**Background**

Wafer test rooms have to mark failed dies with ink, or put small dots of glue on chosen dies. By hand this is slow, and dots land on good dies. We need a bench-top wafer visual dispensing machine. It reads the wafer map, finds the wafer by camera, allows for its height and puts a dot on each listed die. One operator loads it by hand, wafer by wafer.

**Goals**

- Take 150 mm and 200 mm wafers, held flat without clamps on the face.
- Reach every die with needle, camera and height measurement.
- Place dots within 0.1 mm of the die's centre.
- Travel at 500 mm/s in the wafer's plane and 250 mm/s vertically.
- Carry 10 kg on the table and 5 kg on the head, for other fixtures and tools.
- Find the needle tip's height after a needle change without a hand gauge.
- Keep wafer and head behind a closed front when idle.
- Stow a keyboard and mouse.

**Constraints**

- 120 machines a year.
- At most 820 mm wide, 950 mm deep and 1,350 mm high, with everything stowed.
- The bench carries 160 kg.
- 220 V single phase, at most 900 W. Compressed air at 6.5 bar through an 8 mm tube; up to 6 bar on the syringe.
- It must take standard 10 cc Luer lock syringes and an 18.5 inch monitor, 433 x 263 mm, with a VESA 100 mount.
- Indoor laboratory use. Ink and glue get spilt and must not reach drives or electrics.
- Hands come close at every load. Gaps follow ISO 13857 and contact forces ISO/TS 15066. Loss of power must not drop the head.

**Design reasoning**

## What a wafer and a hand ask for

Three tools must cover a 200 mm wafer, and the needle must also visit a place where its height is found. The operator needs the wafer in front of the machine, not deep inside it. The hard load cases are a full-speed stop with 10 kg on the table, and 5 kg hanging ahead of whatever carries the head.

## The table comes to the operator

A gantry over a fixed table would leave the wafer's centre 166 mm behind the hood's face, and its drive would haul the whole bridge. A table that moves both ways under fixed tools must travel 328 mm sideways: 200 mm of wafer plus the 128 mm between needle and laser. Its 300 mm plate would sweep 628 mm, more than the 586 mm between the hood's posts.

So the table moves only in Y, under a fixed bridge that carries X and Z. Y has 350 mm of stroke, with limit sensors 7 mm before each end. At the front limit the chuck's centre stands 32 mm ahead of the hood, where a wafer is easily laid on.

## Why X travels 430 mm and the cabinet is 740 mm wide

The needle station stands 184 mm left of centre. From there to the laser at the wafer's right edge, the saddle travels 412 mm. Two 7 mm overruns make 426 mm, and I take 430 mm.

In line, this stroke, saddle, buffers, end block, drive housing and motor are 726 mm long. They fit inside 740 mm of cabinet only because Z stands 42 mm right of the saddle's middle. With Z centred, the motor would end 405 mm right of centre, and a symmetrical cabinet with the same 7 mm outside it would be 824 mm wide.

## Bed, bridge and the 160 kg bench

The bed is 20 mm 6061 plate, the columns 30 mm and the beam 140 x 25 mm. In steel, bed and beam would add about 40 kg and take the estimated 130 kg to 170 kg. The bed rests on three pads, so a twisted base frame hardly twists it. The base frame is welded from 50 and 30 mm square tube. The hood has its own 20 mm tube frame on that base, so the door's rails and buffers do not load the bridge.

Twist governs the beam. Carriage, tools and 5 kg weigh up to 130 N, some 110 mm ahead of its face. That turns the middle by about 0.16 mrad and moves the needle tip about 0.03 mm down and 0.035 mm back. Bending adds only about 0.002 mm. Calibration across X must take out what it can. The bed is softer: beside its windows 262 mm of width remain, and without the rails' help the same load tilts it by 130 x 218 x 572 / (3 x 69,000 x 175,000) = 0.45 mrad. This has to be worked out with the moving table, and the bed stiffened if need be.

## Screws, motors and stopping

A 10 mm lead at 3,000 rpm gives 500 mm/s; a 5 mm lead would need 6,000 rpm. X and Y each get a 200 W servo and a ground 16 mm screw, held by a 7001 bearing pair and free to slide at its far end. Thrust is 2π x 0.9 x 0.64 / 0.010 = 362 N, and 1,086 N at peak.

Table and load weigh about 18 kg; screw and rotor bring the equivalent mass to about 40 kg. Stopping from 500 mm/s within 7 mm takes 18 m/s², or about 710 N, which the peak covers. At the peak, each of the bearing cap's four M4 screws takes 272 N. Two 15 mm profile rails with four preloaded blocks guide each of these two axes.

Z has 100 mm of stroke, a 100 W servo and a 12 mm screw of 5 mm lead: 250 mm/s and again 362 N, against about 70 N of loaded head. A spring-applied brake holds the head without power. The lowest 60 mm of Z serve the needle station; elsewhere a limit sensor stops Z just below working height.

## Holding, finding and dotting the wafer

Open vacuum grooves would leave a thin wafer unsupported over each groove. I buy a lapped two-zone porous ceramic disc, 224 mm across. The inner zone, 146 mm, lies under a 150 mm wafer except at its flat; a hand valve adds the ring from 154 to 194 mm for 200 mm wafers. The disc stands 0.5 mm proud of its chuck. Four screws level the chuck, and disc springs hold each corner down with 190 N.

Camera, laser and syringe share one 10 mm tool plate. A touch switch in the needle station finds the tip after a needle change.

## A door that cannot be the guard

For the wafer's rear dies the table runs out through the front, so no door can be shut during work. A top-hinged door would swing out at the operator's face. Mine slides up 215 mm on two 9 mm rails, and the axes run only when it is right up. If it ended just above the Y cover, it would leave a 48 mm slot over the deck when shut. So its sheet runs on as a 44 mm skirt, notched round the cover, to 4 mm above the deck. When the door is up, the skirt hangs 28 mm into the opening. The door weighs about 4.2 kg, or 41 N; two 20 N friction gas springs balance it to within 1 N.

A light curtain guards the head from 13 mm above the chuck to the lintel. Below that, in normal work, only the table and the needle's tip move. The slots beside its cover, the gap over it and the gap between the saddle's ears and the decks are all 4 mm. Slots of 8 mm and a gap of 5 mm would let a fingertip reach moving parts, and without strips the 15 mm under the ears would take a finger. The drives limit a running axis to 140 N. The price is acceleration: 140 N / 40 kg = 3.5 m/s² before friction.

A 4 mm slot leaves the saddle's wings 2 mm thick. They are 100 mm wide and only 6 mm long from body to ear, so half the weight of table and load bends one by 88 x 6³ / (12 x 69,000 x 67) = 0.0003 mm. On X the same wings add about 0.001 mm at the needle's tip. In a stop at the drive's peak, 1,086 N / 40 kg = 27 m/s², 18 kg some 90 mm above the wings stresses them to about 60 MPa, a quarter of what 6061 bears.

## Making 120 a year

That volume pays for no dies. Skins are 1.2 and 1.5 mm 304 sheet, laser cut and, where folded, bent with an inner radius equal to the thickness. Frame tubes are sawn, drilled in jigs and welded. Precision pieces are milled from 6061, and dowels with diamond pins locate housings, end blocks, columns and beam. Guides, screws, motors, drives, optics, valves and safety parts are bought.

## Leads, air and spills

Nine head leads run in an energy chain of 75 mm radius on the beam's tray. Half of X's stroke plus the bend needs 451 mm of chain; 18 links of 28 mm give 504 mm. The vacuum tube has its own small chain under the table plate. Dispensing air comes down from the roof through a coiled tube. The decks' inner edges turn up 14 mm, to keep a spill out of the Y drive and the electrics.

## Assembly and service

The base frame comes first, then electrics and drawer, bed, Y, decks, bridge, X, table, Z and tools. The strips under the Y saddle's ears go on after the decks, whose turned-up edges pass below the bare ears. Each saddle's ears are held up from below while their dowels are pressed in. Hood, door and skins follow. Each drive is built on the bench and fitted whole. Rear panel and rear wall go on last and come off alone. With the rear wall off, each side comes off as one piece and opens the computer or the drives.

## Check against the brief

Besides the tests below, six things still hold up release: the inner vacuum zone, the bed's bend, the decks' open edges and, under hand safety, the curtain's place, the word of the drives' maker and the measured contact force.

- **Wafers of 150 and 200 mm:** 200 mm met, with vacuum out to 194 mm. The 57.5 mm flat of a 150 mm wafer lies 69 mm from its centre and bares the rim of the inner zone, which must shrink or be masked there. 300 mm wafers do not fit.
- **Reach:** met between the limit sensors. The laser, the tightest tool, passes the right edge by 2 mm.
- **Dots within 0.1 mm:** to be tested, once the bed's bend is known.
- **Speeds:** the drives reach 500 and 250 mm/s at 3,000 rpm; whether the table may run at 500 mm/s depends on the contact force measured for hand safety.
- **Loads of 10 and 5 kg:** the drives carry them, as even the 140 N running limit lifts the 70 N head; guides and accuracy under load are to be tested.
- **Needle height:** met by the touch switch, for needles no more than about 2 mm shorter than the chosen one.
- **Closed front:** met with the table parked; the door covers wafer and head, and its skirt leaves 4 mm above the deck and round the Y cover.
- **Keyboard and mouse:** met by a drawer with 180 mm of travel.
- **Volume:** met; no piece needs a mould or a press tool.
- **Size:** met, 740 mm wide, about 843 mm deep over drawer pull and air regulator, and 1,214 mm high.
- **Mass:** 130 kg estimated, 145 kg with both loads; to be weighed.
- **Power:** motors of 500 W and a 156 W supply make 656 W before losses; to be measured against 900 W.
- **Air, syringe and monitor:** met with an 8 mm inlet, a 0 to 7 bar regulator, a 10 cc holder and a VESA 100 strap. 6 bar on the syringe is not shown: two regulators may lose only 0.5 bar, to be measured with the ejector running.
- **Spills:** open. The 0.5 mm seams between decks, front shell and pods and the 2 mm gaps round the hood's posts have no seal in the model yet, and the cable ways beside the columns have no kerb. They need them before the test.
- **Hand safety:** gaps met, with 4 mm beside and over the Y cover and under the saddle's ears. The 140 N limit and the curtain are to be tested. The curtain's beams are 84 mm ahead of the height sensor, but ISO 13855 asks for at least 100 mm, so one of them must move. The open strip below the curtain is the weakest point, as it relies on drive settings. So the drives are ones with safety-rated torque and speed limits that still allow peak torque for braking, at a higher price; their maker has to confirm that they come in this size and with pulse inputs. Contact force has to be measured at full speed, as the moving mass adds to the 140 N, and may cost some of that speed.
- **Head on power loss:** the Z brake has to hold 70 x 0.005 / (2π) = 0.06 N m, under a fifth of the motor's torque; the head's sink before it closes is to be measured.

One more trade-off: during work the monitor is read through the door's tinted pane.

design.py (build123d, millimetres) builds the pieces and their assembly, and ends with product, the parts list, where each made piece names the folder of its shop programs. Its other words: bodies: what moves as one, the first standing still; joins: how the copies of a body hold; joints: a tree, each at 0 in the pose drawn; holds_by: the pair that keeps a setting, or hand, or load; stops: copies that meet at the end of a range; couples: gears, screws, belts and cables; followers: pushed along until they touch; cables: drawn only; order: each copy with the way it comes from, and how far; show: about six seconds of the product at work; slack: loose by nature, but captive; carries: the load of its use; yearly: how many are made in a year; spec: the ratings, loads, sizes and flows of such a product; drives: what moves each axis; tools: tool points with their payload; unit: two parts of one bought reducer or screw. Part 1 of 5:

FILE: design.py
"""Wafer vision dispenser: a moving table (Y) under a fixed bridge (X) that carries the dispensing head (Z)."""
import math
from contextlib import contextmanager
from functools import cache

from build123d import *


# ---- Cabinet. Its pieces share one datum: the centre plane, the base front and the bench.
SKIN, PANEL, PAN = 1.2, 1.5, 3  # sheet thicknesses; every bend has an inner radius of one thickness
BASE_HALF, HALF = 302.5, 370  # half widths of the base front and over the side pods
UNDERSIDE, DECK = 55, 320
SLOPE_Y, SLOPE = 44, 40  # the button strip's depth and angle
SLOPE_Z = DECK - SLOPE_Y * math.tan(math.radians(SLOPE))
LIP_Y = 95  # seam between front shell and deck
REAR = 788  # rear face of the frames
BACK = REAR + SKIN
POD_Y, POD_KNEE, POD_FOOT, POD_CREASE = 35, 150, 345, 8
HOOD_Y, SHOULDER, EAVE = 234, 987, 1082
OPENING, TRIM_TOP, SWITCH_X = 567, 586, 285  # top of the work opening, its trim and its two door switches
ROOF_Y = 217  # the lip hangs behind the door's top edge, which passes it as the buffers give
ROOF_BEVEL, ROOF_LIP, ROOF_SEAM = (232, 1097), 1088, 1097
RECESS_HALF, RECESS_Z, RECESS_DEEP = 260, (176, 252), 25
CONTROLS_Z = sum(RECESS_Z) / 2
USB_X, GAUGE_X, SELECTOR_X, POWER_X = -236, -124, 20, 139
USB_PITCH, GAUGE_HOLE, BUTTON_HOLE = 34, 31.5, 22.3  # IEC 60947 mounting hole
START_X, RESET_X, MANUAL_X, STOP_X, BUTTON_UP = 0, 126, 191, 254, 31
DRAWER_HALF, DRAWER_Z, DRAWER_DEEP, DRAWER_TRAVEL = 250, (72, 117), 285, 180
SLIDE_Z, SLIDE_THICK, SLIDE_Y, SLIDE_HOLES, TRAY_HOLES = 88, 12.7, (20, 270), (100, 240), (50, 190)
PULL_Z, PULL_PITCH = 107, 73
FENCE_Y, FENCE = 138, 20  # keeps keyboard and mouse in the part of the drawer that comes out
POD_FLANGE, ACCESS_HOLE, CABLE_WAY = 91, 10, 362  # the pod's flange on the sill, its holes for a driver and its notch for the duct
WALL_LIP, KEYHOLE = 14, (9, 10)  # the rear wall's grip, and the eye and drop of its keyholes

# ---- Welded frames
WALL, TUBE_R = 2, 3
SILL, TUBE, POST = 50, 30, 20
SILL_X, SILL_Z = 276, UNDERSIDE + PAN + SILL / 2
RAIL_Z = 255  # middle of the top rails and upper ties
FRAME_TOP = RAIL_Z + TUBE / 2
LEG_Y = (95, 434, REAR - TUBE / 2)
LOWER_TIE_Y, LOWER_TIE_Z, TIE_HOLES = (315, REAR - TUBE / 2), UNDERSIDE + PAN + TUBE / 2, (-200, 200)
LEG_HOLES, SILL_EARTH_Y, POST_EARTH_Z = (130, 218), 620, 305
FOOT_Y, FOOT_D, FOOT_PAD, FOOT_HIGH = (48, 742), 64, 8, 34
PAN_X, PAN_Y, POD_HOLES, SHELL_Y = 264, (130, 400, 670), (160, 640), (75, 82)
OUTRIGGER, PLUG_FLANGE = 6, 4
POST_X, POST_Y = 303, (HOOD_Y + POST / 2, REAR - POST / 2)
POST_IN, POST_OUT = POST_X - POST / 2, POST_X + POST / 2
POST_Z = (FRAME_TOP + OUTRIGGER + PLUG_FLANGE, 1114)
ROOF = POST_Z[1] + 1.5 + SKIN  # the posts stay clear of the roof's bends
HEADER_Z, LINTEL_Z, HEADER_HOLES = POST_Z[1] - POST / 2, OPENING + SKIN + POST / 2, (-240, 240)
SIDE_SCREW_Z, ROOF_SCREW_Z, REAR_SCREW_Z, ROOF_BAR_Y = 1091, 1107, (400, 700, 1060), 448

# ---- Bed and bridge
BED_TOP, BED, BED_HALF, BED_Y = 300, 20, BASE_HALF - PANEL, (70, 786)
BED_MID = BED_TOP - BED / 2
PADS = [(0, LEG_Y[0]), (-SILL_X, 667), (SILL_X, 667)]
DECK_X, DECK_HOLES, DECK_POSTS = 65, (170, 330, 580), (75, (125, 340, 555, 770))
DECK_OVERBEND = 1  # degrees past square on the right deck's flange: its screws press the deck onto its posts, clear of the Y wing
COLUMN_X, COLUMN, COLUMN_Y = 320, 30, (612, 722)
COLUMN_SCREWS, COLUMN_DOWELS = (627, 667, 707), (647, 687)
BEAM_Y, BEAM_Z, BEAM, BEAM_HIGH, BEAM_HALF, BEAM_SCREW = 559, 620, 25, 140, 365, 58
BEAM_TOP = BEAM_Z + BEAM_HIGH / 2
TRAY_X, TRAY_SCREWS, TRAY_WIDE = (-280, 280), (-220, 40, 220), 86
DUCT_X, DUCT_DEEP, DUCT_LONG, DUCT_PITCH = (-6, 39), 35, 200, 160  # wiring duct, from the line of its screws
DUCT_Z = (411, 810)  # middle of the ducts on the columns, and of the one on the left rear post

# ---- X and Y axes share one layout: x across, y along the travel toward the motor, z off the bed or beam
AXIS = 31
RAIL_X, RAIL_SEAT, RAIL_WIDE, RAIL_HIGH, RAIL_PITCH = 42, 2, 15, 12.5, 60  # size 15 profile rail
BLOCK_TOP, BLOCK_Y, BLOCK_WIDE, BLOCK_PITCH = 24 - RAIL_SEAT, 30, 34, 26
FINGERTIP = 4  # the widest gap that keeps a fingertip out (ISO 13857)
SADDLE, SADDLE_TOP, WING, WING_THICK, EAR, EAR_TOP, EAR_SCREW = 100, 37, 80, 2, 12, 69, 28
STRIP, STRIP_TOP, STRIP_SCREW_Z = 4, 49, 43  # the strips under the Y saddle's ears
EAR_X = WING - EAR / 2
EAR_DOWELS = [(s * EAR_X, s * 42) for s in (-1, 1)]
NUT_Y, BUFFER, BUFFER_AT = -34, 12, (29, 30)
COVER_HALF, COVER_TOP, COVER_SCREW = 64, EAR_TOP - FINGERTIP, 26
COVER_LIP, KERB = SADDLE_TOP + 1, SADDLE_TOP - WING_THICK - 1  # the wing runs in a 4 mm slot, which takes no fingertip
END_BLOCK, END_SCREW, END_DOWEL = 16, 41, 24
SENSOR_X, SENSOR_LEAD, SENSOR_EYE = (4, 14), 32, 5  # the sensor at the nut's end looks at its flange, between the heads of its screws
OVERRUN = 7  # from a limit sensor to its buffers; a drive stops from 500 mm/s in 5.5 mm
RED_Y, RED_FOOT, RED_SCREW, RED_SIDE = (53, 67, 86), 12, (45, 78), 50
Y_COVER_END = 767


class Slide:
    """Lengths of the X or the Y axis; mid is where its saddle stands at mid-stroke."""

    def __init__(self, stroke, mid):
        self.stroke, self.mid, self.rail = stroke, mid, stroke + SADDLE + 10
        self.end = stroke / 2 + SADDLE / 2 + BUFFER  # faces of end block and drive housing
        gaps = (self.rail - 20) // RAIL_PITCH
        self.rail_holes = [RAIL_PITCH * (k - gaps / 2) for k in range(gaps + 1)]
        trip = stroke / 2 - OVERRUN + SENSOR_EYE
        self.sensors = (NUT_Y - BIG.nut_flange[2] - trip, SADDLE / 2 + trip)
        self.plugs = [self.end + BIG.long + y for y in BIG.plugs]
        self.cover_screws = (-self.end - END_BLOCK / 2, self.end + BIG.upright / 2)
        self.end_screws = [(s * END_SCREW, -self.end - END_BLOCK / 2) for s in (-1, 1)]
        self.dowels = [(x, self.end + y) for x, y in BIG.dowels] + [(s * END_DOWEL, -self.end - END_BLOCK / 2) for s in (-1, 1)]


class Train:
    """Sizes of one motor, coupling, fixed bearing and ball screw; y runs from the housing's face toward the motor."""

    def __init__(self, **sizes):
        self.__dict__.update(sizes)
        self.pair = 2 * self.race  # depth of the bearing bore
        self.nut_y = self.pair + SPACER
        self.motor_holes = [(s * self.circle / 8**0.5, t * self.circle / 8**0.5) for s in (-1, 1) for t in (-1, 1)]
        self.cap_holes = [(s * self.cap_pitch, t * self.cap_pitch) for s in (-1, 1) for t in (-1, 1)]
        self.feet = [(s * self.foot_x, y) for s in (-1, 1) for y in self.foot_y]
        self.dowels = [(s * self.foot_x, sum(self.foot_y) / 2) for s in (-1, 1)]


SPACER, CAP, CAP_LAND = 5, 6, 0.5
# 200 W servo (60 flange, 50 pilot, 70 bolt circle, 14 shaft), 7001 bearings, 1610 ball screw
BIG = Train(flange=60, pilot=50, circle=70, shaft=14, shaft_long=30, motor=76, ear=8, bore=12, outside=28, race=8, ring=17, clear=23,
            wide=68, high=COVER_TOP - PANEL, axis=AXIS, base=12, upright=20, long=80, wall=10, through=36, foot_x=26, foot_y=(30, 60), foot_m=5,
            cap=44, cap_pitch=16, cap_m=4, nut=8, nut_flats=17, stub=10, stub_end=46, coupling=(30, 32, 64),
            screw=16, lead=10, body=28, body_long=47, nut_flange=(48, 40, 10), nut_circle=38, nut_angle=45, nut_m=5, plugs=(34, 64))
# 100 W servo with brake (40 flange, 30 pilot, 46 bolt circle, 8 shaft), 708 bearings, 1205 ball screw
SMALL = Train(flange=40, pilot=30, circle=46, shaft=8, shaft_long=25, motor=110, ear=6, bore=8, outside=22, race=7, ring=12.4, clear=18,
              wide=52, high=42, axis=21, base=8, upright=18, long=66, wall=8, through=23, foot_x=19, foot_y=(26, 50), foot_m=4,
              cap=36, cap_pitch=13, cap_m=3, nut=6, nut_flats=13, stub=6, stub_end=38, coupling=(20, 28, 52),
              screw=12, lead=5, body=22, body_long=30, nut_flange=(40, 30, 8), nut_circle=32, nut_angle=30, nut_m=4, plugs=(40, 95))
PLUG_X = BIG.flange / 2 + 8  # power and encoder plugs of the X and Y motors
X_SLIDE = Slide(stroke=430, mid=-70)  # from the needle over its station to the laser past the right edge of a 200 mm wafer
Y_SLIDE = Slide(stroke=350, mid=370)  # the carrier stops behind the button strip

# ---- Z axis: x to the right, y up, z toward the operator from the back of the Z base
Z_DOWN, Z_UP = 60, 40
Z_HALF, Z_WEB, Z_RIB, Z_RIB_END, Z_CHANNEL, Z_HOUSING = 52, 10, 40, 110, 23, 120
Z_AXIS = Z_WEB + SMALL.axis
Z_OFFSET, Z_SHOULDER = 42, 1.5  # the Z axis stands to the right of the X saddle's middle, so that the X motor fits under the side cover
Z_RAIL_X, Z_RAIL, Z_BLOCKS = 31, 215, (-20, 40)
MINI_WIDE, MINI_HIGH, MINI_BLOCK, MINI_PITCH, MINI_GRIP = 9, 10, 40, (15, 16), 5.2  # size 9 miniature rail, its long block, and the metal under an M3x8 into it
Z_RAIL_SCREWS = range(-100, 101, 40)
Z_NUT_TOP = Z_HOUSING - CAP - BUFFER - Z_UP
Z_NUT_Y, Z_NUT_SCREW, Z_BUFFER_X = Z_NUT_TOP - SMALL.body_long, (15, 52), 15.5
Z_STOP_Y = Z_NUT_Y - SMALL.nut_flange[2] - Z_DOWN - BUFFER
Z_STOP, Z_STOP_SCREW, Z_HOME = 12, 7, (14, 102)
Z_SINK = 2.5  # stroke left above the lower limit, for thin wafers and short needles
Z_LIMIT = (-14, Z_NUT_Y - SMALL.nut_flange[2] - SMALL.nut_m - Z_SINK - SENSOR_EYE)  # it looks at the head of a nut screw, which leads the flange
ARM, ARM_SCREW, ARM_LONG, Z_EARTH = 3, (14, 136), 152, (34, 177)


class Chain:
    """Sizes of an energy chain and its end brackets; rise is the height from the fixed bracket to the moving one."""

    def __init__(self, **sizes):
        self.__dict__.update(sizes)
        self.radius = self.rise / 2
        self.straight = self.links * self.pitch - math.pi * self.radius  # both runs together


# ---- Energy chains
X_CHAIN = Chain(wide=61, high=23, inside=50, rise=150, end=30, holes=[(15, -15), (15, 15)], pitch=28, links=18, lying=5)  # so many links lie in the tray
Y_CHAIN = Chain(wide=16, high=12.5, inside=10, rise=36.5, end=24, holes=[(6, 0), (17, 0)], pitch=13, links=21, lying=0)  # between the deck and the carrier's underside
CHAIN_FLOOR, CHAIN_GAP = 2.5, 12  # a bracket's floor, and the gap between two crossbars
X_CHAIN_X = -5  # where the links meet the moving bracket, from the Z axis; so the bend stays clear of the left side cover
X_CHAIN_Y, Y_CHAIN_X, Y_TUBE = 610, 107, 8.5  # their centre lines, and the vacuum tube's height in its brackets
ARM_Y = BEAM_TOP + PANEL + X_CHAIN.rise - BEAM_Z

# ---- Head, in the Z axis' frame
NEEDLE_X, NEEDLE_Y, NEEDLE_Z = -18, 400, 403
TOOL_X = 50  # needle, from the tool plate's middle
HEAD_X = NEEDLE_X - TOOL_X
PLATE_Z, PLATE, PLATE_HALF, PLATE_Y = Z_RIB + MINI_HIGH, 10, 72, (-175, 70)
FACE = PLATE_Z + PLATE
TOOL_Z = BEAM_Y - EAR_TOP - NEEDLE_Y
CAMERA_X, LENS_D, LENS_Y = -22, 30, (-124, -20)
LIGHT_Y, LIGHT_SCREWS = (-165, -125), [(-12, -145), (12, -145)]
CLAMP_Y, CLAMP, CLAMP_SCREW = (-123, -66), 10, 13
PAD_X, PAD_Y, PAD, PAD_SCREWS = (20, 70), (-173, -128), 10, [(25, -163), (25, -138)]
HOLDER_Y, HOLDER_SCREWS = (-191, -99), [(-15, -152), (15, -152)]
HUB, BARREL_D = 46, 18.4  # 10 cc syringe; its Luer collar, so far above the needle's tip, stands on the holder's seat
RING_Y, SEAT_Y, THUMB_Y = (-139, -125), (-189, NEEDLE_Z + HUB - BEAM_Z), (-132, -182)
HOLDER_DOWELS, BLOCK_PINS = (-165, -145), Z_RAIL_X + 13
COMB, COMB_SCREWS, COMB_SLOTS = 2, [(-62, 54), (-48, 54)], (-22, -42, -62)  # holds the tools' leads
LASER_X, LASER_Y, LASER_Z, LASER_SCREWS = (-90, -66), (-188, -130), (81, 138), [(-164, 92), (-140, 122)]
LASER_DISPLAY = ((-79, -70), (-171, -147), (LASER_Z[1] - 1, LASER_Z[1]))
BRACKET, BRACKET_Y, BRACKET_SCREWS = 8, (-172, -132), (-165, -139)

# ---- Table
CHUCK_Y = NEEDLE_Y
CARRIER_SIDE, CARRIER, CHUCK_SIDE, CHUCK = 300, 12, 256, 20.5
FIXTURE_X, FIXTURE_Y = 139, (-120, -40, 40, 120)
CARRIER_Z = BED_TOP + EAR_TOP
CHUCK_Z = CARRIER_Z + CARRIER
DISC_D, DISC, GALLERY_Z, GALLERY_X = 224, 5, 9, (-85, -51, -17, 17, 51, 85)
DISC_TOP = CHUCK + 0.5  # the lapped disc stands proud, so a wafer touches nothing else
CHUCK_SCREW, LEVEL_SCREW, CHUCK_PIN = 114, (100, 116), (80, 119)
CHUCK_DOWEL, CHUCK_HEAD, CHUCK_SPRING = 119, 5.5, (10, 3)
ZONES = (146, 154, 194)  # the disc is porous inside the first diameter (150 mm wafers) and between the other two (200 mm), and dense elsewhere
INNER_RINGS, OUTER_RING, MANIFOLD, GROOVE = (24, 47, 70), 87, 107, (4, 1.5)  # grooves under the two zones and under the dense rim
PORT_Y, G8 = (-48, 50), 9.73  # G1/8 ports
STATION_AT, STATION, STATION_PAD, STATION_SCREWS = (-246, NEEDLE_Y), (88, 64, 22), (62, 44), [(9, -14), (9, 14)]
TOUCH_Z, TOUCH_SCREW_Z, TOUCH_STROKE = 8, 14, 5  # the touch switch's floor and set screw, above the deck
SPACER_LONG = DECK - PANEL - BED_TOP

# ---- Door and monitor
DOOR_HALF, DOOR_Z, WINDOW_HALF, WINDOW_Z, WINDOW_R, PANE = 315, (583, 1087), 282, (625, 1058), 12, 5
DOOR_TRAVEL, DOOR_BLOCKS, DOOR_CARRIER = 215, (910, 1010), 8  # its skirt shuts down to the deck, ahead of the parked table; the axes run only while it is right up
SKIRT_Z, SKIRT_NOTCH = DECK + FINGERTIP + DOOR_TRAVEL, BED_TOP + COVER_TOP + FINGERTIP + DOOR_TRAVEL  # the skirt's lower edge and the top of its notch, with the door up
PANEL_Y = HOOD_Y - SKIN
TAPE, TAPE_WIDE, TAPE_INSET = 1, 9, 1  # foam tape round the window lets the pane grow in its steel frame
PANE_FRONT = PANEL + TAPE  # the pane's faces, behind the door's front
PANE_BACK = PANE_FRONT + PANE
DOOR_Y = PANEL_Y - MINI_HIGH - DOOR_CARRIER - PANE_BACK
CARRIER_ENDS = (DOOR_BLOCKS[0] - MINI_BLOCK / 2 - 2, DOOR_BLOCKS[1] + MINI_BLOCK / 2 + 2)
DOOR_RAIL = (DOOR_BLOCKS[0] - MINI_BLOCK / 2 - DOOR_TRAVEL, DOOR_BLOCKS[1] + MINI_BLOCK / 2)
DOOR_RAIL_SCREWS = [DOOR_RAIL[0] + 7.5 + z for z in (0, 120, 220, 340)]
DOOR_STOP, DOOR_STOP_HOLES, DOOR_STOP_SUNK, DOOR_BUFFER = (14, 36, 15), (17, 29), 5, 11
DOOR_STOPS = {-1: CARRIER_ENDS[0] - DOOR_TRAVEL - BUFFER, 1: CARRIER_ENDS[1] + BUFFER}
PANEL_SCREWS = [z + s * hole for s, z in DOOR_STOPS.items() for hole in DOOR_STOP_HOLES]
DOOR_SCREWS, LUG_X, STRUT_Z, HANDLE_PLATE = (930, 990), (286, 292), (600, 1083), 3
STRUT_SPARE = 5  # stroke left in each gas spring at either end, so that the buffers stop the door
STRUT_STROKE = DOOR_TRAVEL + 2 * STRUT_SPARE
LUG_Z = (STRUT_Z[1] - 10, STRUT_Z[1] + 6)
HANDLE_Z, HANDLE_SEAM, HANDLE_RIDGE, HANDLE_MITRE, HANDLE_CAP = 606, 85, 94, 35, 2
HANDLE_LEG, FINGER_ROOM = 93, 26  # place and length of the handle's legs
HANDLE_DOWEL, HANDLE_DOWELS, BOND_PLAY = 4, [(-10, -7), (-10, 7)], 0.2  # pressed into the bar and bonded into its blocks
HANDLE_SECTION = [(0, -6), (0, 6), (-10, 17), (-24, 0), (-10, -17)]
MONITOR, SCREEN, MONITOR_Z, MONITOR_Y, VESA = (433, 263), (412, 234), 850, (230, 270), 100
STRAP, STRAP_Z, COVER_FOOT = 2, (807, 833), (345, (290, 480))

# ---- Light curtain, behind the jambs: an upright leg across the opening and a level one between table and head
CURTAIN_X, CURTAIN, CURTAIN_Z, CURTAIN_END = 350, 20, (405, 570), 520
CURTAIN_PLATE, CURTAIN_SCREWS = 3, (435, 535)

# ---- Roof
BOX_X, BOX_Y, BOX_TOP = (26, 273), (352, 522), 1214
BOX_FEET = [(x, y) for x in (60, 240) for y in (BOX_Y[0] - 12, BOX_Y[1] + 12)]
BOX_FLOOR, BOX_HOLE = [(100, 380), (200, 494)], (150, 480)
VALVE_AT, KNOB_AT, BEACON_AT, GLAND_AT = (420, 1175), (378, 1163), (217, 296), (-100, 420)

# ---- Electrics and air, on the floor pan and the rear panel
PAN_TOP = UNDERSIDE + PAN
DIN_Y, DIN_X, DIN_SCREWS = 680, (-245, 35), (-235, 25)
DRIVE_X, DRIVE_Y, DRIVE_PITCH = (110, 165, 220), 480, 164
COMPUTER_AT, COMPUTER_PITCH = (-130, 402), (216, 110)
BOARD_AT, BOARD, BOARD_PITCH, STANDOFF = (-130, 558), (150, 90), (140, 80), 10 - PAN
BOARD_INPUTS = ("x low", "x high", "y front", "y rear", "z home", "touch", "vacuum", "start", "manual", "selector", "safe", "air")
BOARD_OUTPUTS = {"supply": -57, "brake": -44, "valve": -34, "ejector": -24, "light": -14, "beacon": -1, "card": 38}
SOCKETS = {**{name: (11.5 * k - 63.25, 31) for k, name in enumerate(BOARD_INPUTS)}, **{name: (x, -35) for name, x in BOARD_OUTPUTS.items()}}
FILTER_AT, FILTER_PITCH, EJECTOR_AT, EJECTOR_PITCH, EARTH_AT = (110, 680), 76, (35, 480), 90, (140, 735)
FAN_X, FAN_Z, FAN_PITCH = (-170, 170), 165, 71.5
INLET_AT, AIR_AT, AIR_PITCH, AIR_TEE = (70, 130), (-50, 205), 30, (20, 25, 35)

# ---- Metric screws: pitch, clearance hole, counterbore, ISO 4762 head and key
THREAD = {3: (0.5, 3.4, 6.5, 5.5, 2.5), 4: (0.7, 4.5, 8.5, 7, 3), 5: (0.8, 5.5, 9.5, 8.5, 4), 8: (1.25, 9, 14.5, 13, 6), 10: (1.5, 11, 17.5, 16, 8), 12: (1.75, 13.5, 20, 18, 10)}
DOWEL, PRESS, LEAD_IN = 6, 0.02, 0.5  # a dowel is pressed into one piece and locates the other
DOWEL_TIGHT = DOWEL - PRESS
DIAMOND_D, DIAMOND_LAND, DIAMOND_WAIST, DIAMOND_NECK = 5.99, 1.8, 4.8, (4.6, 0.5)  # a diamond pin's g6 head, and the undercut below it
RIVET_NUT, CLINCH_HOLE = {3: (5.1, 8), 4: (6.1, 9)}, 5.4  # hole and length as set; hole for an M4 clinch nut
RIGHT, LEFT, REARWARD, FORWARD, UP, DOWN = (1, 0, 0), (-1, 0, 0), (0, 1, 0), (0, -1, 0), (0, 0, 1), (0, 0, -1)
CUT, FROM_START = Mode.SUBTRACT, (Align.CENTER, Align.CENTER, Align.MIN)
SIDES = (-1, 1)


# ======== Features that every piece uses
def toward(way, points):
    """Places at the points, with their z along the way."""
    return [Plane(p, z_dir=way).location for p in points]


def block(x, y, z, mode=Mode.ADD):
    """A box between two x, two y and two z."""
    with Locations((sum(x) / 2, sum(y) / 2, sum(z) / 2)):
        Box(abs(x[1] - x[0]), abs(y[1] - y[0]), abs(z[1] - z[0]), mode=mode)


def about(half, middle=0):
    return (middle - half, middle + half)


def boss(d, long, way, points, mode=Mode.ADD):
    with Locations(*toward(way, points)):
        Cylinder(d / 2, long, align=FROM_START, mode=mode)


def drill(d, deep, way, points):
    boss(d, deep, way, points, CUT)


def clearance(m, deep, way, points, sunk=0):
    """Clearance holes for a screw, counterbored if it is sunk."""
    drill(THREAD[m][1], deep, way, points)
    if sunk:
        drill(THREAD[m][2], sunk, way, points)


def tap(m, deep, way, points):
    """Blind tapped holes: the drill goes three pitches past the thread."""
    drill(m, deep, way, points)
    drill(m - THREAD[m][0] + 0.05 * (m in (8, 12)), deep + 3 * THREAD[m][0], way, points)


def nut_hole(m, way, points):
    """Holes for rivet nuts in a tube's wall."""
    drill(RIVET_NUT[m][0], WALL, way, points)


def seat(d, deep, way, points, lead_in=LEAD_IN):
    """A bored or reamed seat with its lead-in."""
    drill(d, deep, way, points)
    with Locations(*toward(way, points)):
        Cone(d / 2 + lead_in, d / 2, lead_in, align=FROM_START, mode=CUT)


def outline(*corners, r=0):
    with BuildSketch() as sketch:
        Polygon(*corners, align=None)
        if r:
            fillet(sketch.vertices(), r)
    return sketch.sketch


def window(u, v, r=0):
    return outline((u[0], v[0]), (u[1], v[0]), (u[1], v[1]), (u[0], v[1]), r=r)


def folded(t, *line):
    """Section of bent sheet: one face follows the line, and the metal lies to its left."""
    points = [Vector(*p) for p in line]
    lefts = [Vector(a.Y - b.Y, b.X - a.X).normalized() for a, b in zip(points, points[1:])]
    pairs = list(zip([lefts[0], *lefts], [*lefts, lefts[-1]]))
    others = [p + (m + n) * t / (1 + m.dot(n)) for p, (m, n) in zip(points, pairs)]
    with BuildSketch() as sketch:
        Polygon(*[(p.X, p.Y) for p in points + others[::-1]], align=None)
        for p, q, (m, n) in list(zip(points, others, pairs))[1:-1]:
            outer, inner = (p, q) if m.cross(n).Z > 0 else (q, p)
            fillet(sketch.vertices().sort_by_distance(outer)[0], 2 * t)
            fillet(sketch.vertices().sort_by_distance(inner)[0], t)
    return sketch.sketch


def along(axis, span, sketch, mode=Mode.ADD):
    """Extrudes a sketch over a span of x (it is drawn in y, z), of y (in x, z) or of z (in x, y)."""
    plane, way = {"x": (Plane.YZ.offset(span[0]), RIGHT), "y": (Plane.XZ.offset(-span[0]), REARWARD), "z": (Plane.XY.offset(span[0]), UP)}[axis]
    extrude(plane * sketch, span[1] - span[0], dir=way, mode=mode)


def turned(*profile, mode=Mode.ADD):
    """Revolves a profile of (radius, z) about z."""
    revolve(Plane.XZ * outline(*profile), Axis.Z, mode=mode)


def hexagon(flats, z, mode=Mode.ADD):
    along("z", z, outline(*[(flats / 3**0.5 * math.cos(k * math.pi / 3), flats / 3**0.5 * math.sin(k * math.pi / 3)) for k in range(6)]), mode)


def square_tube(axis, span, side):
    along(axis, span, window(about(side / 2), about(side / 2), TUBE_R))
    along(axis, span, window(about(side / 2 - WALL), about(side / 2 - WALL), TUBE_R - WALL), CUT)


def grid(xs, ys, z):
    return [(x, y, z) for x in xs for y in ys]


def left_hand(piece):
    with BuildPart() as part:
        add(mirror(piece, Plane.YZ, mode=Mode.PRIVATE))
    return part.part


# ======== Base frame, TIG welded from square tube
@cache
def make_right_sill():
    half = SILL / 2
    with BuildPart() as part:
        square_tube("y", (4, REAR), SILL)
        drill(20.5, SILL, UP, grid([0], FOOT_Y, -half))
        nut_hole(4, UP, grid([PAN_X - SILL_X], PAN_Y, -half))
        nut_hole(4, LEFT, grid([half], (SHELL_Y[0], *POD_HOLES), 0))
        nut_hole(4, RIGHT, grid([-half], SLIDE_HOLES, SLIDE_Z - SILL_Z) + [(-half, SILL_EARTH_Y, 0)])
    return part.part


def make_left_sill():
    return left_hand(make_right_sill())


@cache
def make_leg():
    foot = SILL_Z + SILL / 2
    with BuildPart() as part:
        square_tube("z", (0, RAIL_Z - TUBE / 2 - foot), TUBE)
        nut_hole(4, FORWARD, [(0, TUBE / 2, z - foot) for z in LEG_HOLES])
    return part.part


@cache
def make_top_rail():
    with BuildPart() as part:
        square_tube("y", (LEG_Y[0] - TUBE / 2, REAR), TUBE)
        drill(16.5, TUBE, DOWN, [(0, PADS[1][1], TUBE / 2)])
    return part.part


@cache
def make_upper_tie():
    with BuildPart() as part:
        square_tube("x", about(SILL_X - TUBE / 2), TUBE)
        drill(16.5, TUBE, DOWN, [(0, 0, TUBE / 2)])
        nut_hole(4, FORWARD, grid(TIE_HOLES, [TUBE / 2], 0))
    return part.part


@cache
def make_lower_tie():
    with BuildPart() as part:
        square_tube("x", about(SILL_X - SILL / 2), TUBE)
        nut_hole(4, UP, [(0, 0, -TUBE / 2)])
        nut_hole(4, FORWARD, grid(TIE_HOLES, [TUBE / 2], 0))
    return part.part


@cache
def make_foot_bush():
    with BuildPart() as part:
        turned((0, -PAN), (15, -PAN), (15, 0), (10, 0), (10, 29), (9, 30), (0, 30))
        drill(12, 30 + PAN, UP, [(0, 0, -PAN)])
    return part.part


@cache
def make_bed_pad():
    high = BED_TOP - BED - FRAME_TOP
    with BuildPart() as part:
        turned((0, -17), (7, -17), (8, -16), (8, 0), (12, 0), (12, high), (0, high))
        drill(10, high + 17, DOWN, [(0, 0, high)])
    return part.part


@cache
def make_outrigger():
    """Carries a hood post beside the top rail; the origin is under the post."""
    with BuildPart() as part:
        along("z", about(OUTRIGGER / 2), outline((-38, -POST / 2), (14, -POST / 2), (14, 14), (-12, 40), (-38, 40), r=3))
        clearance(8, OUTRIGGER, DOWN, [(0, 0, OUTRIGGER / 2)])
    return part.part


@cache
def make_foot():
    r = FOOT_D / 2
    with BuildPart() as part:
        turned((0, 0), (r - 0.5, 0), (r, 0.5), (r, 11), (12, FOOT_HIGH), (0, FOOT_HIGH))
        tap(12, 20, DOWN, [(0, 0, FOOT_HIGH)])
    return part.part


@cache
def make_foot_pad():
    with BuildPart() as part:
        Cylinder(FOOT_D / 2 - 1, FOOT_PAD, align=FROM_START)
    return part.part


# ======== Hood frame
@cache
def make_front_post():
    half, foot = POST / 2, POST_Z[0]
    with BuildPart() as part:
        square_tube("z", (0, POST_Z[1] - foot), POST)
        nut_hole(3, REARWARD, [(0, -half, z - foot) for z in DOOR_RAIL_SCREWS])
        nut_hole(4, REARWARD, [(0, -half, z - foot) for z in PANEL_SCREWS])
        nut_hole(4, FORWARD, [(0, half, z - foot) for z in STRAP_Z + CURTAIN_SCREWS])
        for s in SIDES:  # both side walls are drilled, so that one post serves left and right
            nut_hole(4, (-s, 0, 0), [(s * half, 0, z - foot) for z in (STRUT_Z[0], SIDE_SCREW_Z, ROOF_SCREW_Z)])
    return part.part


@cache
def make_rear_post():
    half, foot = POST / 2, POST_Z[0]
    with BuildPart() as part:
        square_tube("z", (0, POST_Z[1] - foot), POST)
        nut_hole(4, FORWARD, [(0, half, z - foot) for z in REAR_SCREW_Z])
        nut_hole(4, REARWARD, [(0, -half, z - foot) for z in about(DUCT_PITCH / 2, DUCT_Z[1])])
        for s in SIDES:
            nut_hole(4, (-s, 0, 0), [(s * half, 0, z - foot) for z in (POST_EARTH_Z, SIDE_SCREW_Z, ROOF_SCREW_Z)])
    return part.part


@cache
def make_header():
    with BuildPart() as part:
        square_tube("x", about(POST_IN), POST)
        nut_hole(4, FORWARD, grid(HEADER_HOLES, [POST / 2], 0))
        nut_hole(3, UP, grid(about(SWITCH_X), [0], -POST / 2))
    return part.part


@cache
def make_roof_rail():
    with BuildPart() as part:
        square_tube("y", about((POST_Y[1] - POST_Y[0] - POST) / 2), POST)
        drill(4.5, WALL, UP, [(0, 0, -POST / 2)])  # weld vent
    return part.part


@cache
def make_post_plug():
    r = POST / 2 - WALL - 0.1
    with BuildPart() as part:
        turned((0, -PLUG_FLANGE), (POST / 2, -PLUG_FLANGE), (POST / 2, 0), (r, 0), (r, 15), (r - 1, 16), (0, 16))
        drill(8, 16 + PLUG_FLANGE, UP, [(0, 0, -PLUG_FLANGE)])
    return part.part


# ======== Skins; their corners are butted and left unwelded
BUTTON_PLANE = Plane((0, 0, SLOPE_Z), x_dir=RIGHT, z_dir=(0, -math.sin(math.radians(SLOPE)), math.cos(math.radians(SLOPE))))
BUTTONS = [BUTTON_PLANE.location * Pos(x, BUTTON_UP) for x in (START_X, RESET_X, MANUAL_X, STOP_X)]


def make_front_shell():
    t, edge = PANEL, BASE_HALF - 2 * PANEL
    cheek = outline((2 * t, UNDERSIDE + 2 * t), (LIP_Y, UNDERSIDE + 2 * t), (LIP_Y, DECK), (SLOPE_Y, DECK), (2 * t, SLOPE_Z + 2.5))
    with BuildPart() as part:
        along("x", about(edge), folded(t, (LIP_Y, DECK), (SLOPE_Y, DECK), (0, SLOPE_Z), (0, UNDERSIDE), (14, UNDERSIDE)))
        along("z", (UNDERSIDE + 2 * t, SLOPE_Z - 2), folded(t, (-BASE_HALF, 10), (-BASE_HALF, 0), (BASE_HALF, 0), (BASE_HALF, 10)))
        for s in SIDES:
            along("x", (s * (BASE_HALF - t), s * BASE_HALF), cheek)
            clearance(4, t, (-s, 0, 0), [(s * BASE_HALF, SHELL_Y[0], SILL_Z), (s * BASE_HALF, SHELL_Y[1], BED_MID)])
        along("y", (0, t), window(about(RECESS_HALF), RECESS_Z, 1), CUT)
        along("y", (0, t), window(about(DRAWER_HALF + 1.5), (DRAWER_Z[0] - 1.5, DRAWER_Z[1] + 1.5), 1), CUT)
        block(about(COVER_HALF + 0.5), (RED_Y[0] - 0.5, LIP_Y), (DECK - t, DECK), CUT)
        with Locations(*BUTTONS):
            Cylinder(BUTTON_HOLE / 2, 4 * t, mode=CUT)
    return part.part


def make_control_recess():
    """The origin is the middle of the face that carries the controls."""
    t, rim = PANEL, PANEL - RECESS_DEEP
    wide, high = RECESS_HALF + t, (RECESS_Z[1] - RECESS_Z[0]) / 2 + t
    with BuildPart() as part:
        along("x", about(wide - 2 * t), folded(t, (rim, -high), (t, -high), (t, high), (rim, high)))
        along("z", about(high - 2 * t), folded(t, (wide, rim), (wide, t), (-wide, t), (-wide, rim)))
        along("y", (0, t), window(about(4.5, USB_X), about(9), 0.5), CUT)
        clearance(3, t, REARWARD, [(USB_X, 0, s * USB_PITCH / 2) for s in SIDES])
        along("y", (0, t), window(about(GAUGE_HOLE / 2, GAUGE_X), about(GAUGE_HOLE / 2)), CUT)
        drill(BUTTON_HOLE, t, REARWARD, [(SELECTOR_X, 0, 0), (POWER_X, 0, 0)])
    return part.part


@cache
def make_right_pod():
    t, inner, edge = SKIN, BASE_HALF + 0.5, HALF - 2 * SKIN
    low = UNDERSIDE + PAN - t
    setback = (POD_KNEE - low) * math.tan(math.radians(POD_CREASE))
    front, post, rear, tongue = POD_Y + 2 * t, HOOD_Y - 0.5, BACK - 2 * t, SILL_X + SILL / 2
    lean = Vector(low - POD_KNEE, 0, HALF - POD_FOOT).normalized()  # into the wall below the knee
    section = [(tongue, POD_FLANGE), (tongue, low), (POD_FOOT, low), (HALF, POD_KNEE), (HALF, DECK), (inner, DECK)]
    with BuildPart() as face:  # the front wall leans back below the knee
        along("x", (inner, edge), folded(t, (POD_Y, DECK), (POD_Y, POD_KNEE - 2), (POD_Y + setback, low)))
        along("y", (POD_Y, POD_Y + 2 * setback), outline((edge, POD_KNEE - 8), (POD_FOOT, low - 1), (edge, low - 1)), CUT)
    with BuildPart() as part:
        along("y", (post, rear), folded(t, *section))
        along("y", (front, post), folded(t, *section, (inner, BED_TOP - BED)))
        drill(8.5, t, RIGHT, grid([inner], (SHELL_Y[1], DECK_HOLES[0]), BED_MID))  # a hand's weight on the pod goes onto two screw heads
        along("x", (tongue, HALF), outline((POD_Y, POD_KNEE - 1), (front, POD_KNEE - 1), (front + setback, low + 3), (front + setback, low), (POD_Y, low)), CUT)
        for span in ((POD_Y, LIP_Y + 5), (700, BACK)):  # the flange lies on the sill, behind the front shell
            block((tongue, tongue + 3 * t), span, (low, POD_FLANGE), CUT)
        block((inner, POST_OUT + 1), about(POST / 2 + 0.5, POST_Y[0]), (DECK - t, DECK), CUT)
        block((inner, CABLE_WAY), (COLUMN_Y[0] - 3, BACK), (DECK - t, DECK), CUT)  # column and cable way
        along("z", (POD_KNEE + 1, DECK - 2 * t), folded(t, (HALF - 10, POD_Y), (HALF, POD_Y), (HALF, BACK), (HALF - 10, BACK)))
        add(face.part)
        along("y", (rear + t, BACK), outline((SILL_X - 10, low), (POD_FOOT, low), (edge, POD_KNEE - 8), (edge, DECK), (SILL_X - 10, DECK)))
        clearance(4, t, RIGHT, grid([tongue], POD_HOLES, SILL_Z))
        sloped = POD_FOOT + (HALF - POD_FOOT) * (SILL_Z - low) / (POD_KNEE - low)
        drill(ACCESS_HOLE, t, lean, grid([sloped], (SHELL_Y[0], *POD_HOLES), SILL_Z))  # a driver reaches the screws of pod and front shell from the side
        drill(ACCESS_HOLE, t, LEFT, [(HALF, SHELL_Y[1], BED_MID)])
        drill(CLINCH_HOLE, t, DOWN, grid(COVER_FOOT[:1], COVER_FOOT[1], DECK))
        clearance(4, t, FORWARD, [(SILL_X, BACK, z) for z in LEG_HOLES])
    return part.part


def make_left_pod():
    return left_hand(make_right_pod())


@cache
def make_right_side_cover():
    t, edge, top = SKIN, HALF - 2 * SKIN, POST_OUT + SKIN
    with BuildPart() as part:
        along("y", (PANEL_Y + 2 * t, BACK - 2 * t), folded(t, (BASE_HALF + 1, DECK), (HALF, DECK), (HALF, SHOULDER), (top, EAVE), (top, ROOF_SEAM)))
        block((BASE_HALF, POST_OUT + 1), about(POST / 2 + 1, POST_Y[0]), (DECK, DECK + t), CUT)
        block((BASE_HALF, CABLE_WAY), (COLUMN_Y[0] - 3, BACK), (DECK, DECK + t), CUT)  # column and cable way
        clearance(4, t, UP, grid(COVER_FOOT[:1], COVER_FOOT[1], DECK))
        along("z", (DECK + 2 * t, SHOULDER - 1), folded(t, (HALF - 10, PANEL_Y), (HALF, PANEL_Y), (HALF, BACK), (HALF - 10, BACK)))
        jamb, seam = BASE_HALF + 0.5, POST_OUT + 0.5
        along("y", (PANEL_Y, HOOD_Y), outline((jamb, DECK), (edge, DECK), (edge, SHOULDER + 4), (seam, EAVE + 1), (seam, OPENING - 0.5), (jamb, OPENING - 0.5)))
        along("y", (BACK - t, BACK), outline((POST_IN, DECK), (edge, DECK), (edge, SHOULDER + 4), (top, EAVE), (top, ROOF_SEAM), (POST_IN, ROOF_SEAM)))
        clearance(4, t, LEFT, [(top, y, SIDE_SCREW_Z) for y in POST_Y])
        clearance(4, t, FORWARD, [(POST_X, BACK, z) for z in REAR_SCREW_Z])
    return part.part


def make_left_side_cover():
    return left_hand(make_right_side_cover())


def make_roof():
    t, half, hem = SKIN, POST_OUT + SKIN, ROOF_SEAM + 0.5
    bevel_y, bevel_z = ROOF_BEVEL
    cheek = outline((ROOF_Y, hem), (BACK, hem), (BACK, ROOF - 2 * t), (bevel_y - 2, ROOF - 2 * t), (ROOF_Y, hem + 1))
    with BuildPart() as part:
        along("x", about(half - 2 * t), folded(t, (BACK, ROOF), (bevel_y, ROOF), (ROOF_Y, bevel_z), (ROOF_Y, ROOF_LIP)))
        along("y", (bevel_y + 1.5, BACK), folded(t, (half, hem), (half, ROOF), (-half, ROOF), (-half, hem)))
        for s in SIDES:
            along("x", (s * POST_OUT, s * half), cheek)
            clearance(4, t, (-s, 0, 0), [(s * half, y, ROOF_SCREW_Z) for y in POST_Y])
        drill(CLINCH_HOLE, t, DOWN, [(*p, ROOF) for p in BOX_FEET + BOX_FLOOR])
        drill(BUTTON_HOLE, t, DOWN, [(*BEACON_AT, ROOF), (*BOX_HOLE, ROOF)])
        drill(12.3, t, DOWN, [(*GLAND_AT, ROOF)])
    return part.part


def make_roof_box_cover():
    t, (front, rear) = SKIN, BOX_Y
    with BuildPart() as part:
        along("x", BOX_X, folded(t, (rear + 19, ROOF + t), (rear, ROOF + t), (rear, BOX_TOP), (front, BOX_TOP), (front, ROOF + t), (front - 19, ROOF + t)))
        clearance(4, t, UP, [(*p, ROOF) for p in BOX_FEET])
    return part.part


def make_roof_box_chassis():
    t, (left, right), top = SKIN, BOX_X, BOX_TOP - 2 * SKIN
    with BuildPart() as part:
        along("y", (BOX_Y[0] + t + 0.3, BOX_Y[1] - t - 0.3), folded(t, (left, top), (left, ROOF), (right, ROOF), (right, top)))
        clearance(4, t, UP, [(*p, ROOF) for p in BOX_FLOOR])
        drill(BUTTON_HOLE, t, UP, [(*BOX_HOLE, ROOF)])
        drill(12.5, t, RIGHT, [(left, *VALVE_AT), (left, VALVE_AT[0] - 28, VALVE_AT[1] - 12)])
        clearance(3, t, RIGHT, [(left, VALVE_AT[0] + y, VALVE_AT[1] - 22) for y in (-14, 14)])
        drill(15.5, t, LEFT, [(right, *KNOB_AT)])
        clearance(3, t, LEFT, [(right, KNOB_AT[0], KNOB_AT[1] + z) for z in (-15, 15)])
    return part.part


def make_lintel_trim():
    t = SKIN
    with BuildPart() as part:
        along("x", about(POST_IN - 1), folded(t, (PANEL_Y, TRIM_TOP), (PANEL_Y, OPENING), (HOOD_Y + POST, OPENING)))
        block(about(POST_OUT), (PANEL_Y, HOOD_Y), (OPENING + 2 * t, TRIM_TOP))
        for s in SIDES:
            block((s * (POST_IN - 1), s * (POST_IN + 0.5)), (PANEL_Y, HOOD_Y), (OPENING, OPENING + 4), CUT)  # bend relief
        clearance(3, t, UP, grid(about(SWITCH_X), POST_Y[:1], OPENING))
    return part.part


def make_monitor_panel():
    t = SKIN
    with BuildPart() as part:
        along("y", (PANEL_Y, HOOD_Y), window(about(POST_OUT), (TRIM_TOP + 0.5, POST_Z[1] - 2), 1))
        for s in SIDES:
            along("y", (PANEL_Y, HOOD_Y), window(about(4, s * sum(LUG_X) / 2), (LUG_Z[0] - DOOR_TRAVEL - STRUT_SPARE, LUG_Z[1] + STRUT_SPARE), 2), CUT)
            clearance(3, t, REARWARD, [(s * POST_X, PANEL_Y, z) for z in DOOR_RAIL_SCREWS])
            clearance(4, t, REARWARD, [(s * POST_X, PANEL_Y, z) for z in PANEL_SCREWS])
        clearance(4, t, REARWARD, grid(HEADER_HOLES, [PANEL_Y], HEADER_Z))
        along("y", (PANEL_Y, HOOD_Y), window(about(MONITOR[0] / 2 + 0.8), about(MONITOR[1] / 2 + 0.8, MONITOR_Z), 1), CUT)
    return part.part


def make_monitor_strap():
    t, foot, back, crank = STRAP, HOOD_Y + POST, MONITOR_Y[1], POST_IN - 2
    low, high = STRAP_Z[0] - 14, STRAP_Z[1] + 12
    top = MONITOR_Z + VESA / 2 + 12
    with BuildPart() as part:
        along("z", (low, high), folded(t, (-POST_OUT, foot), (-crank, foot), (-crank + 16, back), (crank - 16, back), (crank, foot), (POST_OUT, foot)))
        along("y", (back, back + t), outline((-200, low), (200, low), (200, high), (70, top), (-70, top), (-200, high)))
        clearance(4, t, REARWARD, [(x, back, z) for x in about(VESA / 2) for z in about(VESA / 2, MONITOR_Z)])  # VESA 100
        clearance(4, t, REARWARD, [(s * POST_X, foot, z) for s in SIDES for z in STRAP_Z])
    return part.part


def make_rear_wall():
    """It hangs on its two top screws while the others are out, and is lifted by the lip at its foot."""
    low, (eye, drop), top = FRAME_TOP + OUTRIGGER, KEYHOLE, REAR_SCREW_Z[-1]
    with BuildPart() as part:
        along("x", about(POST_OUT), folded(SKIN, (0, ROOF - SKIN), (0, low), (WALL_LIP, low)))
        clearance(4, SKIN, REARWARD, [(s * POST_X, 0, z) for s in SIDES for z in REAR_SCREW_Z[:-1]])
        with BuildSketch(Plane.XZ):  # keyholes
            for x in about(POST_X):
                with Locations((x, top - drop / 2)):
                    SlotCenterToCenter(drop, THREAD[4][1], rotation=90)
                with Locations((x, top - drop)):
                    Circle(eye / 2)
        extrude(amount=-SKIN, mode=CUT)
    return part.part


FAN_HOLES = [(x + u, FAN_Z + v) for x in FAN_X for u in about(FAN_PITCH / 2) for v in about(FAN_PITCH / 2)]
INLET_HOLES = [(INLET_AT[0] + u, INLET_AT[1]) for u in (-20, 20)]
AIR_HOLES = [(AIR_AT[0] + u, AIR_AT[1]) for u in about(AIR_PITCH / 2)]


def make_rear_panel():
    """It lies between the pods, so that four screws open the electrics."""
    with BuildPart() as part:
        along("y", (0, SKIN), window(about(SILL_X - 12), (UNDERSIDE, FRAME_TOP + OUTRIGGER - 0.5), 1))
        clearance(4, SKIN, REARWARD, [(x, 0, z) for x in TIE_HOLES for z in (LOWER_TIE_Z, RAIL_Z)])
        clearance(4, SKIN, REARWARD, [(x, 0, z) for x, z in FAN_HOLES + AIR_HOLES])
        clearance(3, SKIN, REARWARD, [(x, 0, z) for x, z in INLET_HOLES])
        drill(16.5, SKIN, REARWARD, [(AIR_AT[0], 0, AIR_AT[1])])
        along("y", (0, SKIN), window(about(14, INLET_AT[0]), about(24, INLET_AT[1]), 1), CUT)
        with BuildSketch(Plane.XZ):  # fan grilles
            for x in FAN_X:
                for v in range(-32, 33, 8):
                    with Locations((x, FAN_Z + v)):
                        SlotOverall(2 * round((38**2 - v**2) ** 0.5), 4.5)
        extrude(amount=-SKIN, mode=CUT)
    return part.part


def centred(at, pitch):
    return [(at[0] + u, at[1] + v) for u in about(pitch[0] / 2) for v in about(pitch[1] / 2)]


DRIVE_FEET = [(x, y) for x in DRIVE_X for y in about(DRIVE_PITCH / 2, DRIVE_Y)]
SMALL_FEET = [(FILTER_AT[0], y) for y in about(FILTER_PITCH / 2, FILTER_AT[1])] + [(EJECTOR_AT[0], y) for y in about(EJECTOR_PITCH / 2, EJECTOR_AT[1])]
PAN_NUTS = DRIVE_FEET + SMALL_FEET + centred(COMPUTER_AT, COMPUTER_PITCH) + [(x, DIN_Y) for x in DIN_SCREWS]
PAN_SCREWS = [(s * PAN_X, y) for s in SIDES for y in PAN_Y] + [(0, y) for y in LOWER_TIE_Y]


def make_floor_pan():
    half = SILL_X - 3
    with BuildPart() as part:
        along("z", (0, PAN), window(about(half), (16, REAR), 2))
        drill(36, PAN, UP, grid(about(SILL_X), FOOT_Y, 0))
        clearance(4, PAN, UP, [(*p, 0) for p in PAN_SCREWS])
        drill(CLINCH_HOLE, PAN, UP, [(*p, 0) for p in PAN_NUTS])
        drill(4.2, PAN, UP, [(*p, 0) for p in centred(BOARD_AT, BOARD_PITCH)])  # clinch standoffs
        drill(4, PAN, UP, [(*EARTH_AT, 0)])  # clinch stud
        with BuildSketch():  # air inlets ahead of the drives and under the drawer
            with Locations((165, 360), (0, 250), (-165, 250), (165, 250)):
                with GridLocations(12, 0, 11, 1):
                    SlotOverall(44, 5, rotation=90)
        extrude(amount=PAN, mode=CUT)
    return part.part

def deck_half():
    """Its inner edge is turned up: the kerb keeps spills and fingers from the Y drive, and spills from the electrics below."""
    t, kerb = PANEL, BED_TOP + KERB
    with BuildPart() as part:
        along("y", (LIP_Y + 0.5, REAR - 0.5), folded(t, (BASE_HALF, BED_TOP - BED + 2), (BASE_HALF, DECK), (DECK_X, DECK), (DECK_X, kerb)))
        block((DECK_X - t, DECK_X), (RED_Y[1] + 0.5, LIP_Y + 0.5), (DECK + t, kerb))  # on to the red end
        block((BED_HALF, BASE_HALF), (COLUMN_Y[0] - 14, REAR), (BED_TOP - BED, BED_TOP + 0.5), CUT)
        for y in POST_Y:
            block((POST_IN - 2, BASE_HALF), about(POST / 2 + 2, y), (BED_TOP - BED, DECK), CUT)
        clearance(4, t, LEFT, grid([BASE_HALF], DECK_HOLES, BED_MID))
    return part.part


STATION_HOLES = [(STATION_AT[0] + u, STATION_AT[1] + v) for u, v in STATION_SCREWS]
STATION_WIRE, VACUUM_HOLE = (STATION_AT[0] + STATION_PAD[0], STATION_AT[1]), (Y_CHAIN_X, 463)
DECK_PROPS = [(x, y) for x in about(DECK_POSTS[0]) for y in DECK_POSTS[1]]
# Each chain's fixed end lies where its moving end stands at mid-stroke; an end's x points away from the chain
X_CHAIN_ENDS = [Pos(x + X_CHAIN_X, X_CHAIN_Y, BEAM_TOP + PANEL + z) for x, z in ((X_SLIDE.mid + Z_OFFSET, 0), (HEAD_X, X_CHAIN.rise))]
Y_CHAIN_ENDS = [Pos(Y_CHAIN_X, y + CARRIER_SIDE / 2, DECK + z) * Rot(0, 0, -90) for y, z in ((Y_SLIDE.mid, 0), (CHUCK_Y, Y_CHAIN.rise))]


def end_holes(chain, end, z=0):
    return [tuple((end * Pos(*p, z)).position) for p in chain.holes]


def make_right_deck():
    with BuildPart() as part:
        add(deck_half())
        drill(12.3, PANEL, DOWN, [(*VACUUM_HOLE, DECK)])
        drill(CLINCH_HOLE, PANEL, DOWN, end_holes(Y_CHAIN, Y_CHAIN_ENDS[0]))
    return part.part


def make_left_deck():
    with BuildPart() as part:
        add(left_hand(deck_half()))
        clearance(5, PANEL, DOWN, [(*p, DECK) for p in STATION_HOLES])
        drill(28, PANEL, DOWN, [(*STATION_WIRE, DECK)])
    return part.part


def make_drawer():
    t, half, (low, high) = PANEL, SILL_X - SILL / 2 - SLIDE_THICK, DRAWER_Z
    with BuildPart() as part:
        along("y", (2 * t, DRAWER_DEEP - 2 * t), folded(t, (-half, 104), (-half, low), (half, low), (half, 104)))
        along("x", about(half - 2 * t), folded(t, (0, low + 10), (0, low), (DRAWER_DEEP, low), (DRAWER_DEEP, 100)))
        along("x", about(DRAWER_HALF), folded(t, (10, high), (0, high), (0, low + 2 * t)))
        for s in SIDES:
            block((s * (half - 2 * t), s * (half - 2 * t + 2)), (0, t), (low, low + 2 * t + 1.5), CUT)  # bend relief
            clearance(4, t, (-s, 0, 0), grid([s * half], TRAY_HOLES, SLIDE_Z))
        clearance(3, t, REARWARD, grid(about(PULL_PITCH / 2), [0], PULL_Z - 7))
    return part.part


def make_drawer_fence():
    with BuildPart() as part:
        along("x", about(SILL_X - SILL / 2 - SLIDE_THICK - 4), folded(PANEL, (0, FENCE), (0, 0), (FENCE, 0)))
    return part.part


# ======== Door and light curtain
@cache
def make_curtain_plate():
    """The origin is on the post's centre line, midway between the screws."""
    out, half = CURTAIN_X - POST_X, (CURTAIN_SCREWS[1] - CURTAIN_SCREWS[0]) / 2
    with BuildPart() as part:
        along("y", about(CURTAIN_PLATE / 2), window((1 - POST / 2, out + CURTAIN / 2), about(half + 12), 3))
        clearance(4, CURTAIN_PLATE, REARWARD, [(x, -CURTAIN_PLATE / 2, z) for x in (0, out) for z in about(half)])
    return part.part


def make_door_frame():
    """The origin is on the front face."""
    t, low, high = PANEL, SKIRT_Z, DOOR_Z[1]
    with BuildPart() as part:
        along("x", about(DOOR_HALF - 2 * t), folded(t, (8, high), (0, high), (0, low), (8, low)))
        along("z", (low + 2 * t, high - 2 * t), folded(t, (-DOOR_HALF, 17), (-DOOR_HALF, 0), (DOOR_HALF, 0), (DOOR_HALF, 17)))
        along("y", (0, t), window(about(WINDOW_HALF), WINDOW_Z, WINDOW_R), CUT)
        along("y", (0, 8), window(about(COVER_HALF + FINGERTIP), (low - 5, SKIRT_NOTCH), 3), CUT)  # the skirt passes round the Y cover
        clearance(5, t, REARWARD, grid(about(HANDLE_LEG), [0], HANDLE_Z))
        for s in SIDES:
            clearance(3, t, (-s, 0, 0), [(s * DOOR_HALF, PANE_BACK + DOOR_CARRIER / 2, z) for z in DOOR_SCREWS])
    return part.part


def make_pane():
    with BuildPart() as part:
        along("y", (0, PANE), window(about(DOOR_HALF - 5), (DOOR_Z[0] + 5, DOOR_Z[1] - 5), 4))
        clearance(5, PANE, REARWARD, grid(about(HANDLE_LEG), [0], HANDLE_Z))
    return part.part


def make_handle():
    """A five-sided bar, dowelled between two blocks; the origin is the middle of its back."""
    with BuildPart() as part:
        along("x", about(HANDLE_SEAM), outline(*HANDLE_SECTION))
        for s in SIDES:
            drill(HANDLE_DOWEL - PRESS, 9, (-s, 0, 0), [(s * HANDLE_SEAM, *p) for p in HANDLE_DOWELS])
    return part.part


HANDLE_DEEP = -HANDLE_SECTION[3][0]
HANDLE_BACK = HANDLE_RIDGE + HANDLE_DEEP * math.tan(math.radians(HANDLE_MITRE))


@cache
def make_handle_block():
    """The handle's mitred end, in the bar's frame."""
    with BuildPart() as part:
        along("x", (HANDLE_SEAM, HANDLE_BACK), outline(*HANDLE_SECTION))
        along("z", about(20), outline((HANDLE_SEAM, -HANDLE_DEEP), (HANDLE_RIDGE, -HANDLE_DEEP), (HANDLE_BACK, 0), (HANDLE_SEAM, 0)), Mode.INTERSECT)
        tap(5, 11, FORWARD, [(HANDLE_LEG, 0, 0)])
        drill(HANDLE_DOWEL + BOND_PLAY, 9, RIGHT, [(HANDLE_SEAM, *p) for p in HANDLE_DOWELS])
    return part.part


def make_handle_plate():
    """Spreads the handle screws' force over the pane."""
    with BuildPart() as part:
        along("y", (0, HANDLE_PLATE), window(about(HANDLE_LEG + 15), about(10), 3))
        clearance(5, HANDLE_PLATE, REARWARD, grid(about(HANDLE_LEG), [0], 0))
    return part.part


@cache
def make_handle_end():
    stretch = 1 / math.cos(math.radians(HANDLE_MITRE))
    with BuildPart() as part:
        along("z", about(HANDLE_CAP / 2), outline(*[(u * stretch, v) for u, v in HANDLE_SECTION]))
    return part.part


def sleeve(long):
    turned((0, 0), (5.5, 0), (6, 0.5), (6, long - 0.5), (5.5, long), (0, long))
    clearance(5, long, UP, [(0, 0, 0)])


@cache
def make_spacer_post():
    with BuildPart() as part:
        sleeve(SPACER_LONG)
    return part.part


@cache
def make_handle_leg():
    with BuildPart() as part:
        sleeve(FINGER_ROOM)
    return part.part


def block_holes(x, y):
    """The four screws of a miniature block."""
    return centred((x, y), MINI_PITCH)


@cache
def make_right_door_carrier():
    """The origin is on the rail's centre line, on the face that meets the blocks."""
    outer, lug = DOOR_HALF - PANEL - POST_X, [x - POST_X for x in LUG_X]
    with BuildPart() as part:
        along("y", (-DOOR_CARRIER, 0), window((lug[0], outer), CARRIER_ENDS))
        block((lug[0], -DOOR_STOP[0] / 2 - 1), (-DOOR_CARRIER, 0), (CARRIER_ENDS[1], LUG_Z[1]))  # horn, beside the upper stop
        fillet(part.edges().filter_by(Axis.Y).sort_by_distance((-DOOR_STOP[0] / 2 - 1, -DOOR_CARRIER / 2, CARRIER_ENDS[1]))[0], 5.5)
        block(lug, (0, 29), LUG_Z)
        block((lug[0], outer), (-DOOR_CARRIER, -2), (STRUT_Z[1], LUG_Z[1]), CUT)  # room for the door's flange and the roof's lip
        clearance(3, DOOR_CARRIER, REARWARD, [(x, -DOOR_CARRIER, z) for at in DOOR_BLOCKS for x, z in block_holes(0, at)])
        for at in DOOR_BLOCKS:  # the screw heads lie under the pane
            block((lug[0], outer), (-DOOR_CARRIER, -MINI_GRIP), about(13, at), CUT)
        tap(3, 7.5, LEFT, [(outer, -DOOR_CARRIER / 2, z) for z in DOOR_SCREWS])
        drill(4, lug[1] - lug[0], RIGHT, [(lug[0], POST_Y[0] - PANEL_Y + MINI_HIGH, STRUT_Z[1])])
    return part.part


def make_left_door_carrier():
    return left_hand(make_right_door_carrier())


@cache
def make_door_stop():
    """The origin is on the monitor panel, under the face that carries the buffer."""
    wide, long, high = DOOR_STOP
    with BuildPart() as part:
        block(about(wide / 2), (0, long), (0, high))
        clearance(4, high, DOWN, grid([0], DOOR_STOP_HOLES, high), sunk=DOOR_STOP_SUNK)
        tap(4, 8, REARWARD, [(0, 0, DOOR_BUFFER)])
    return part.part
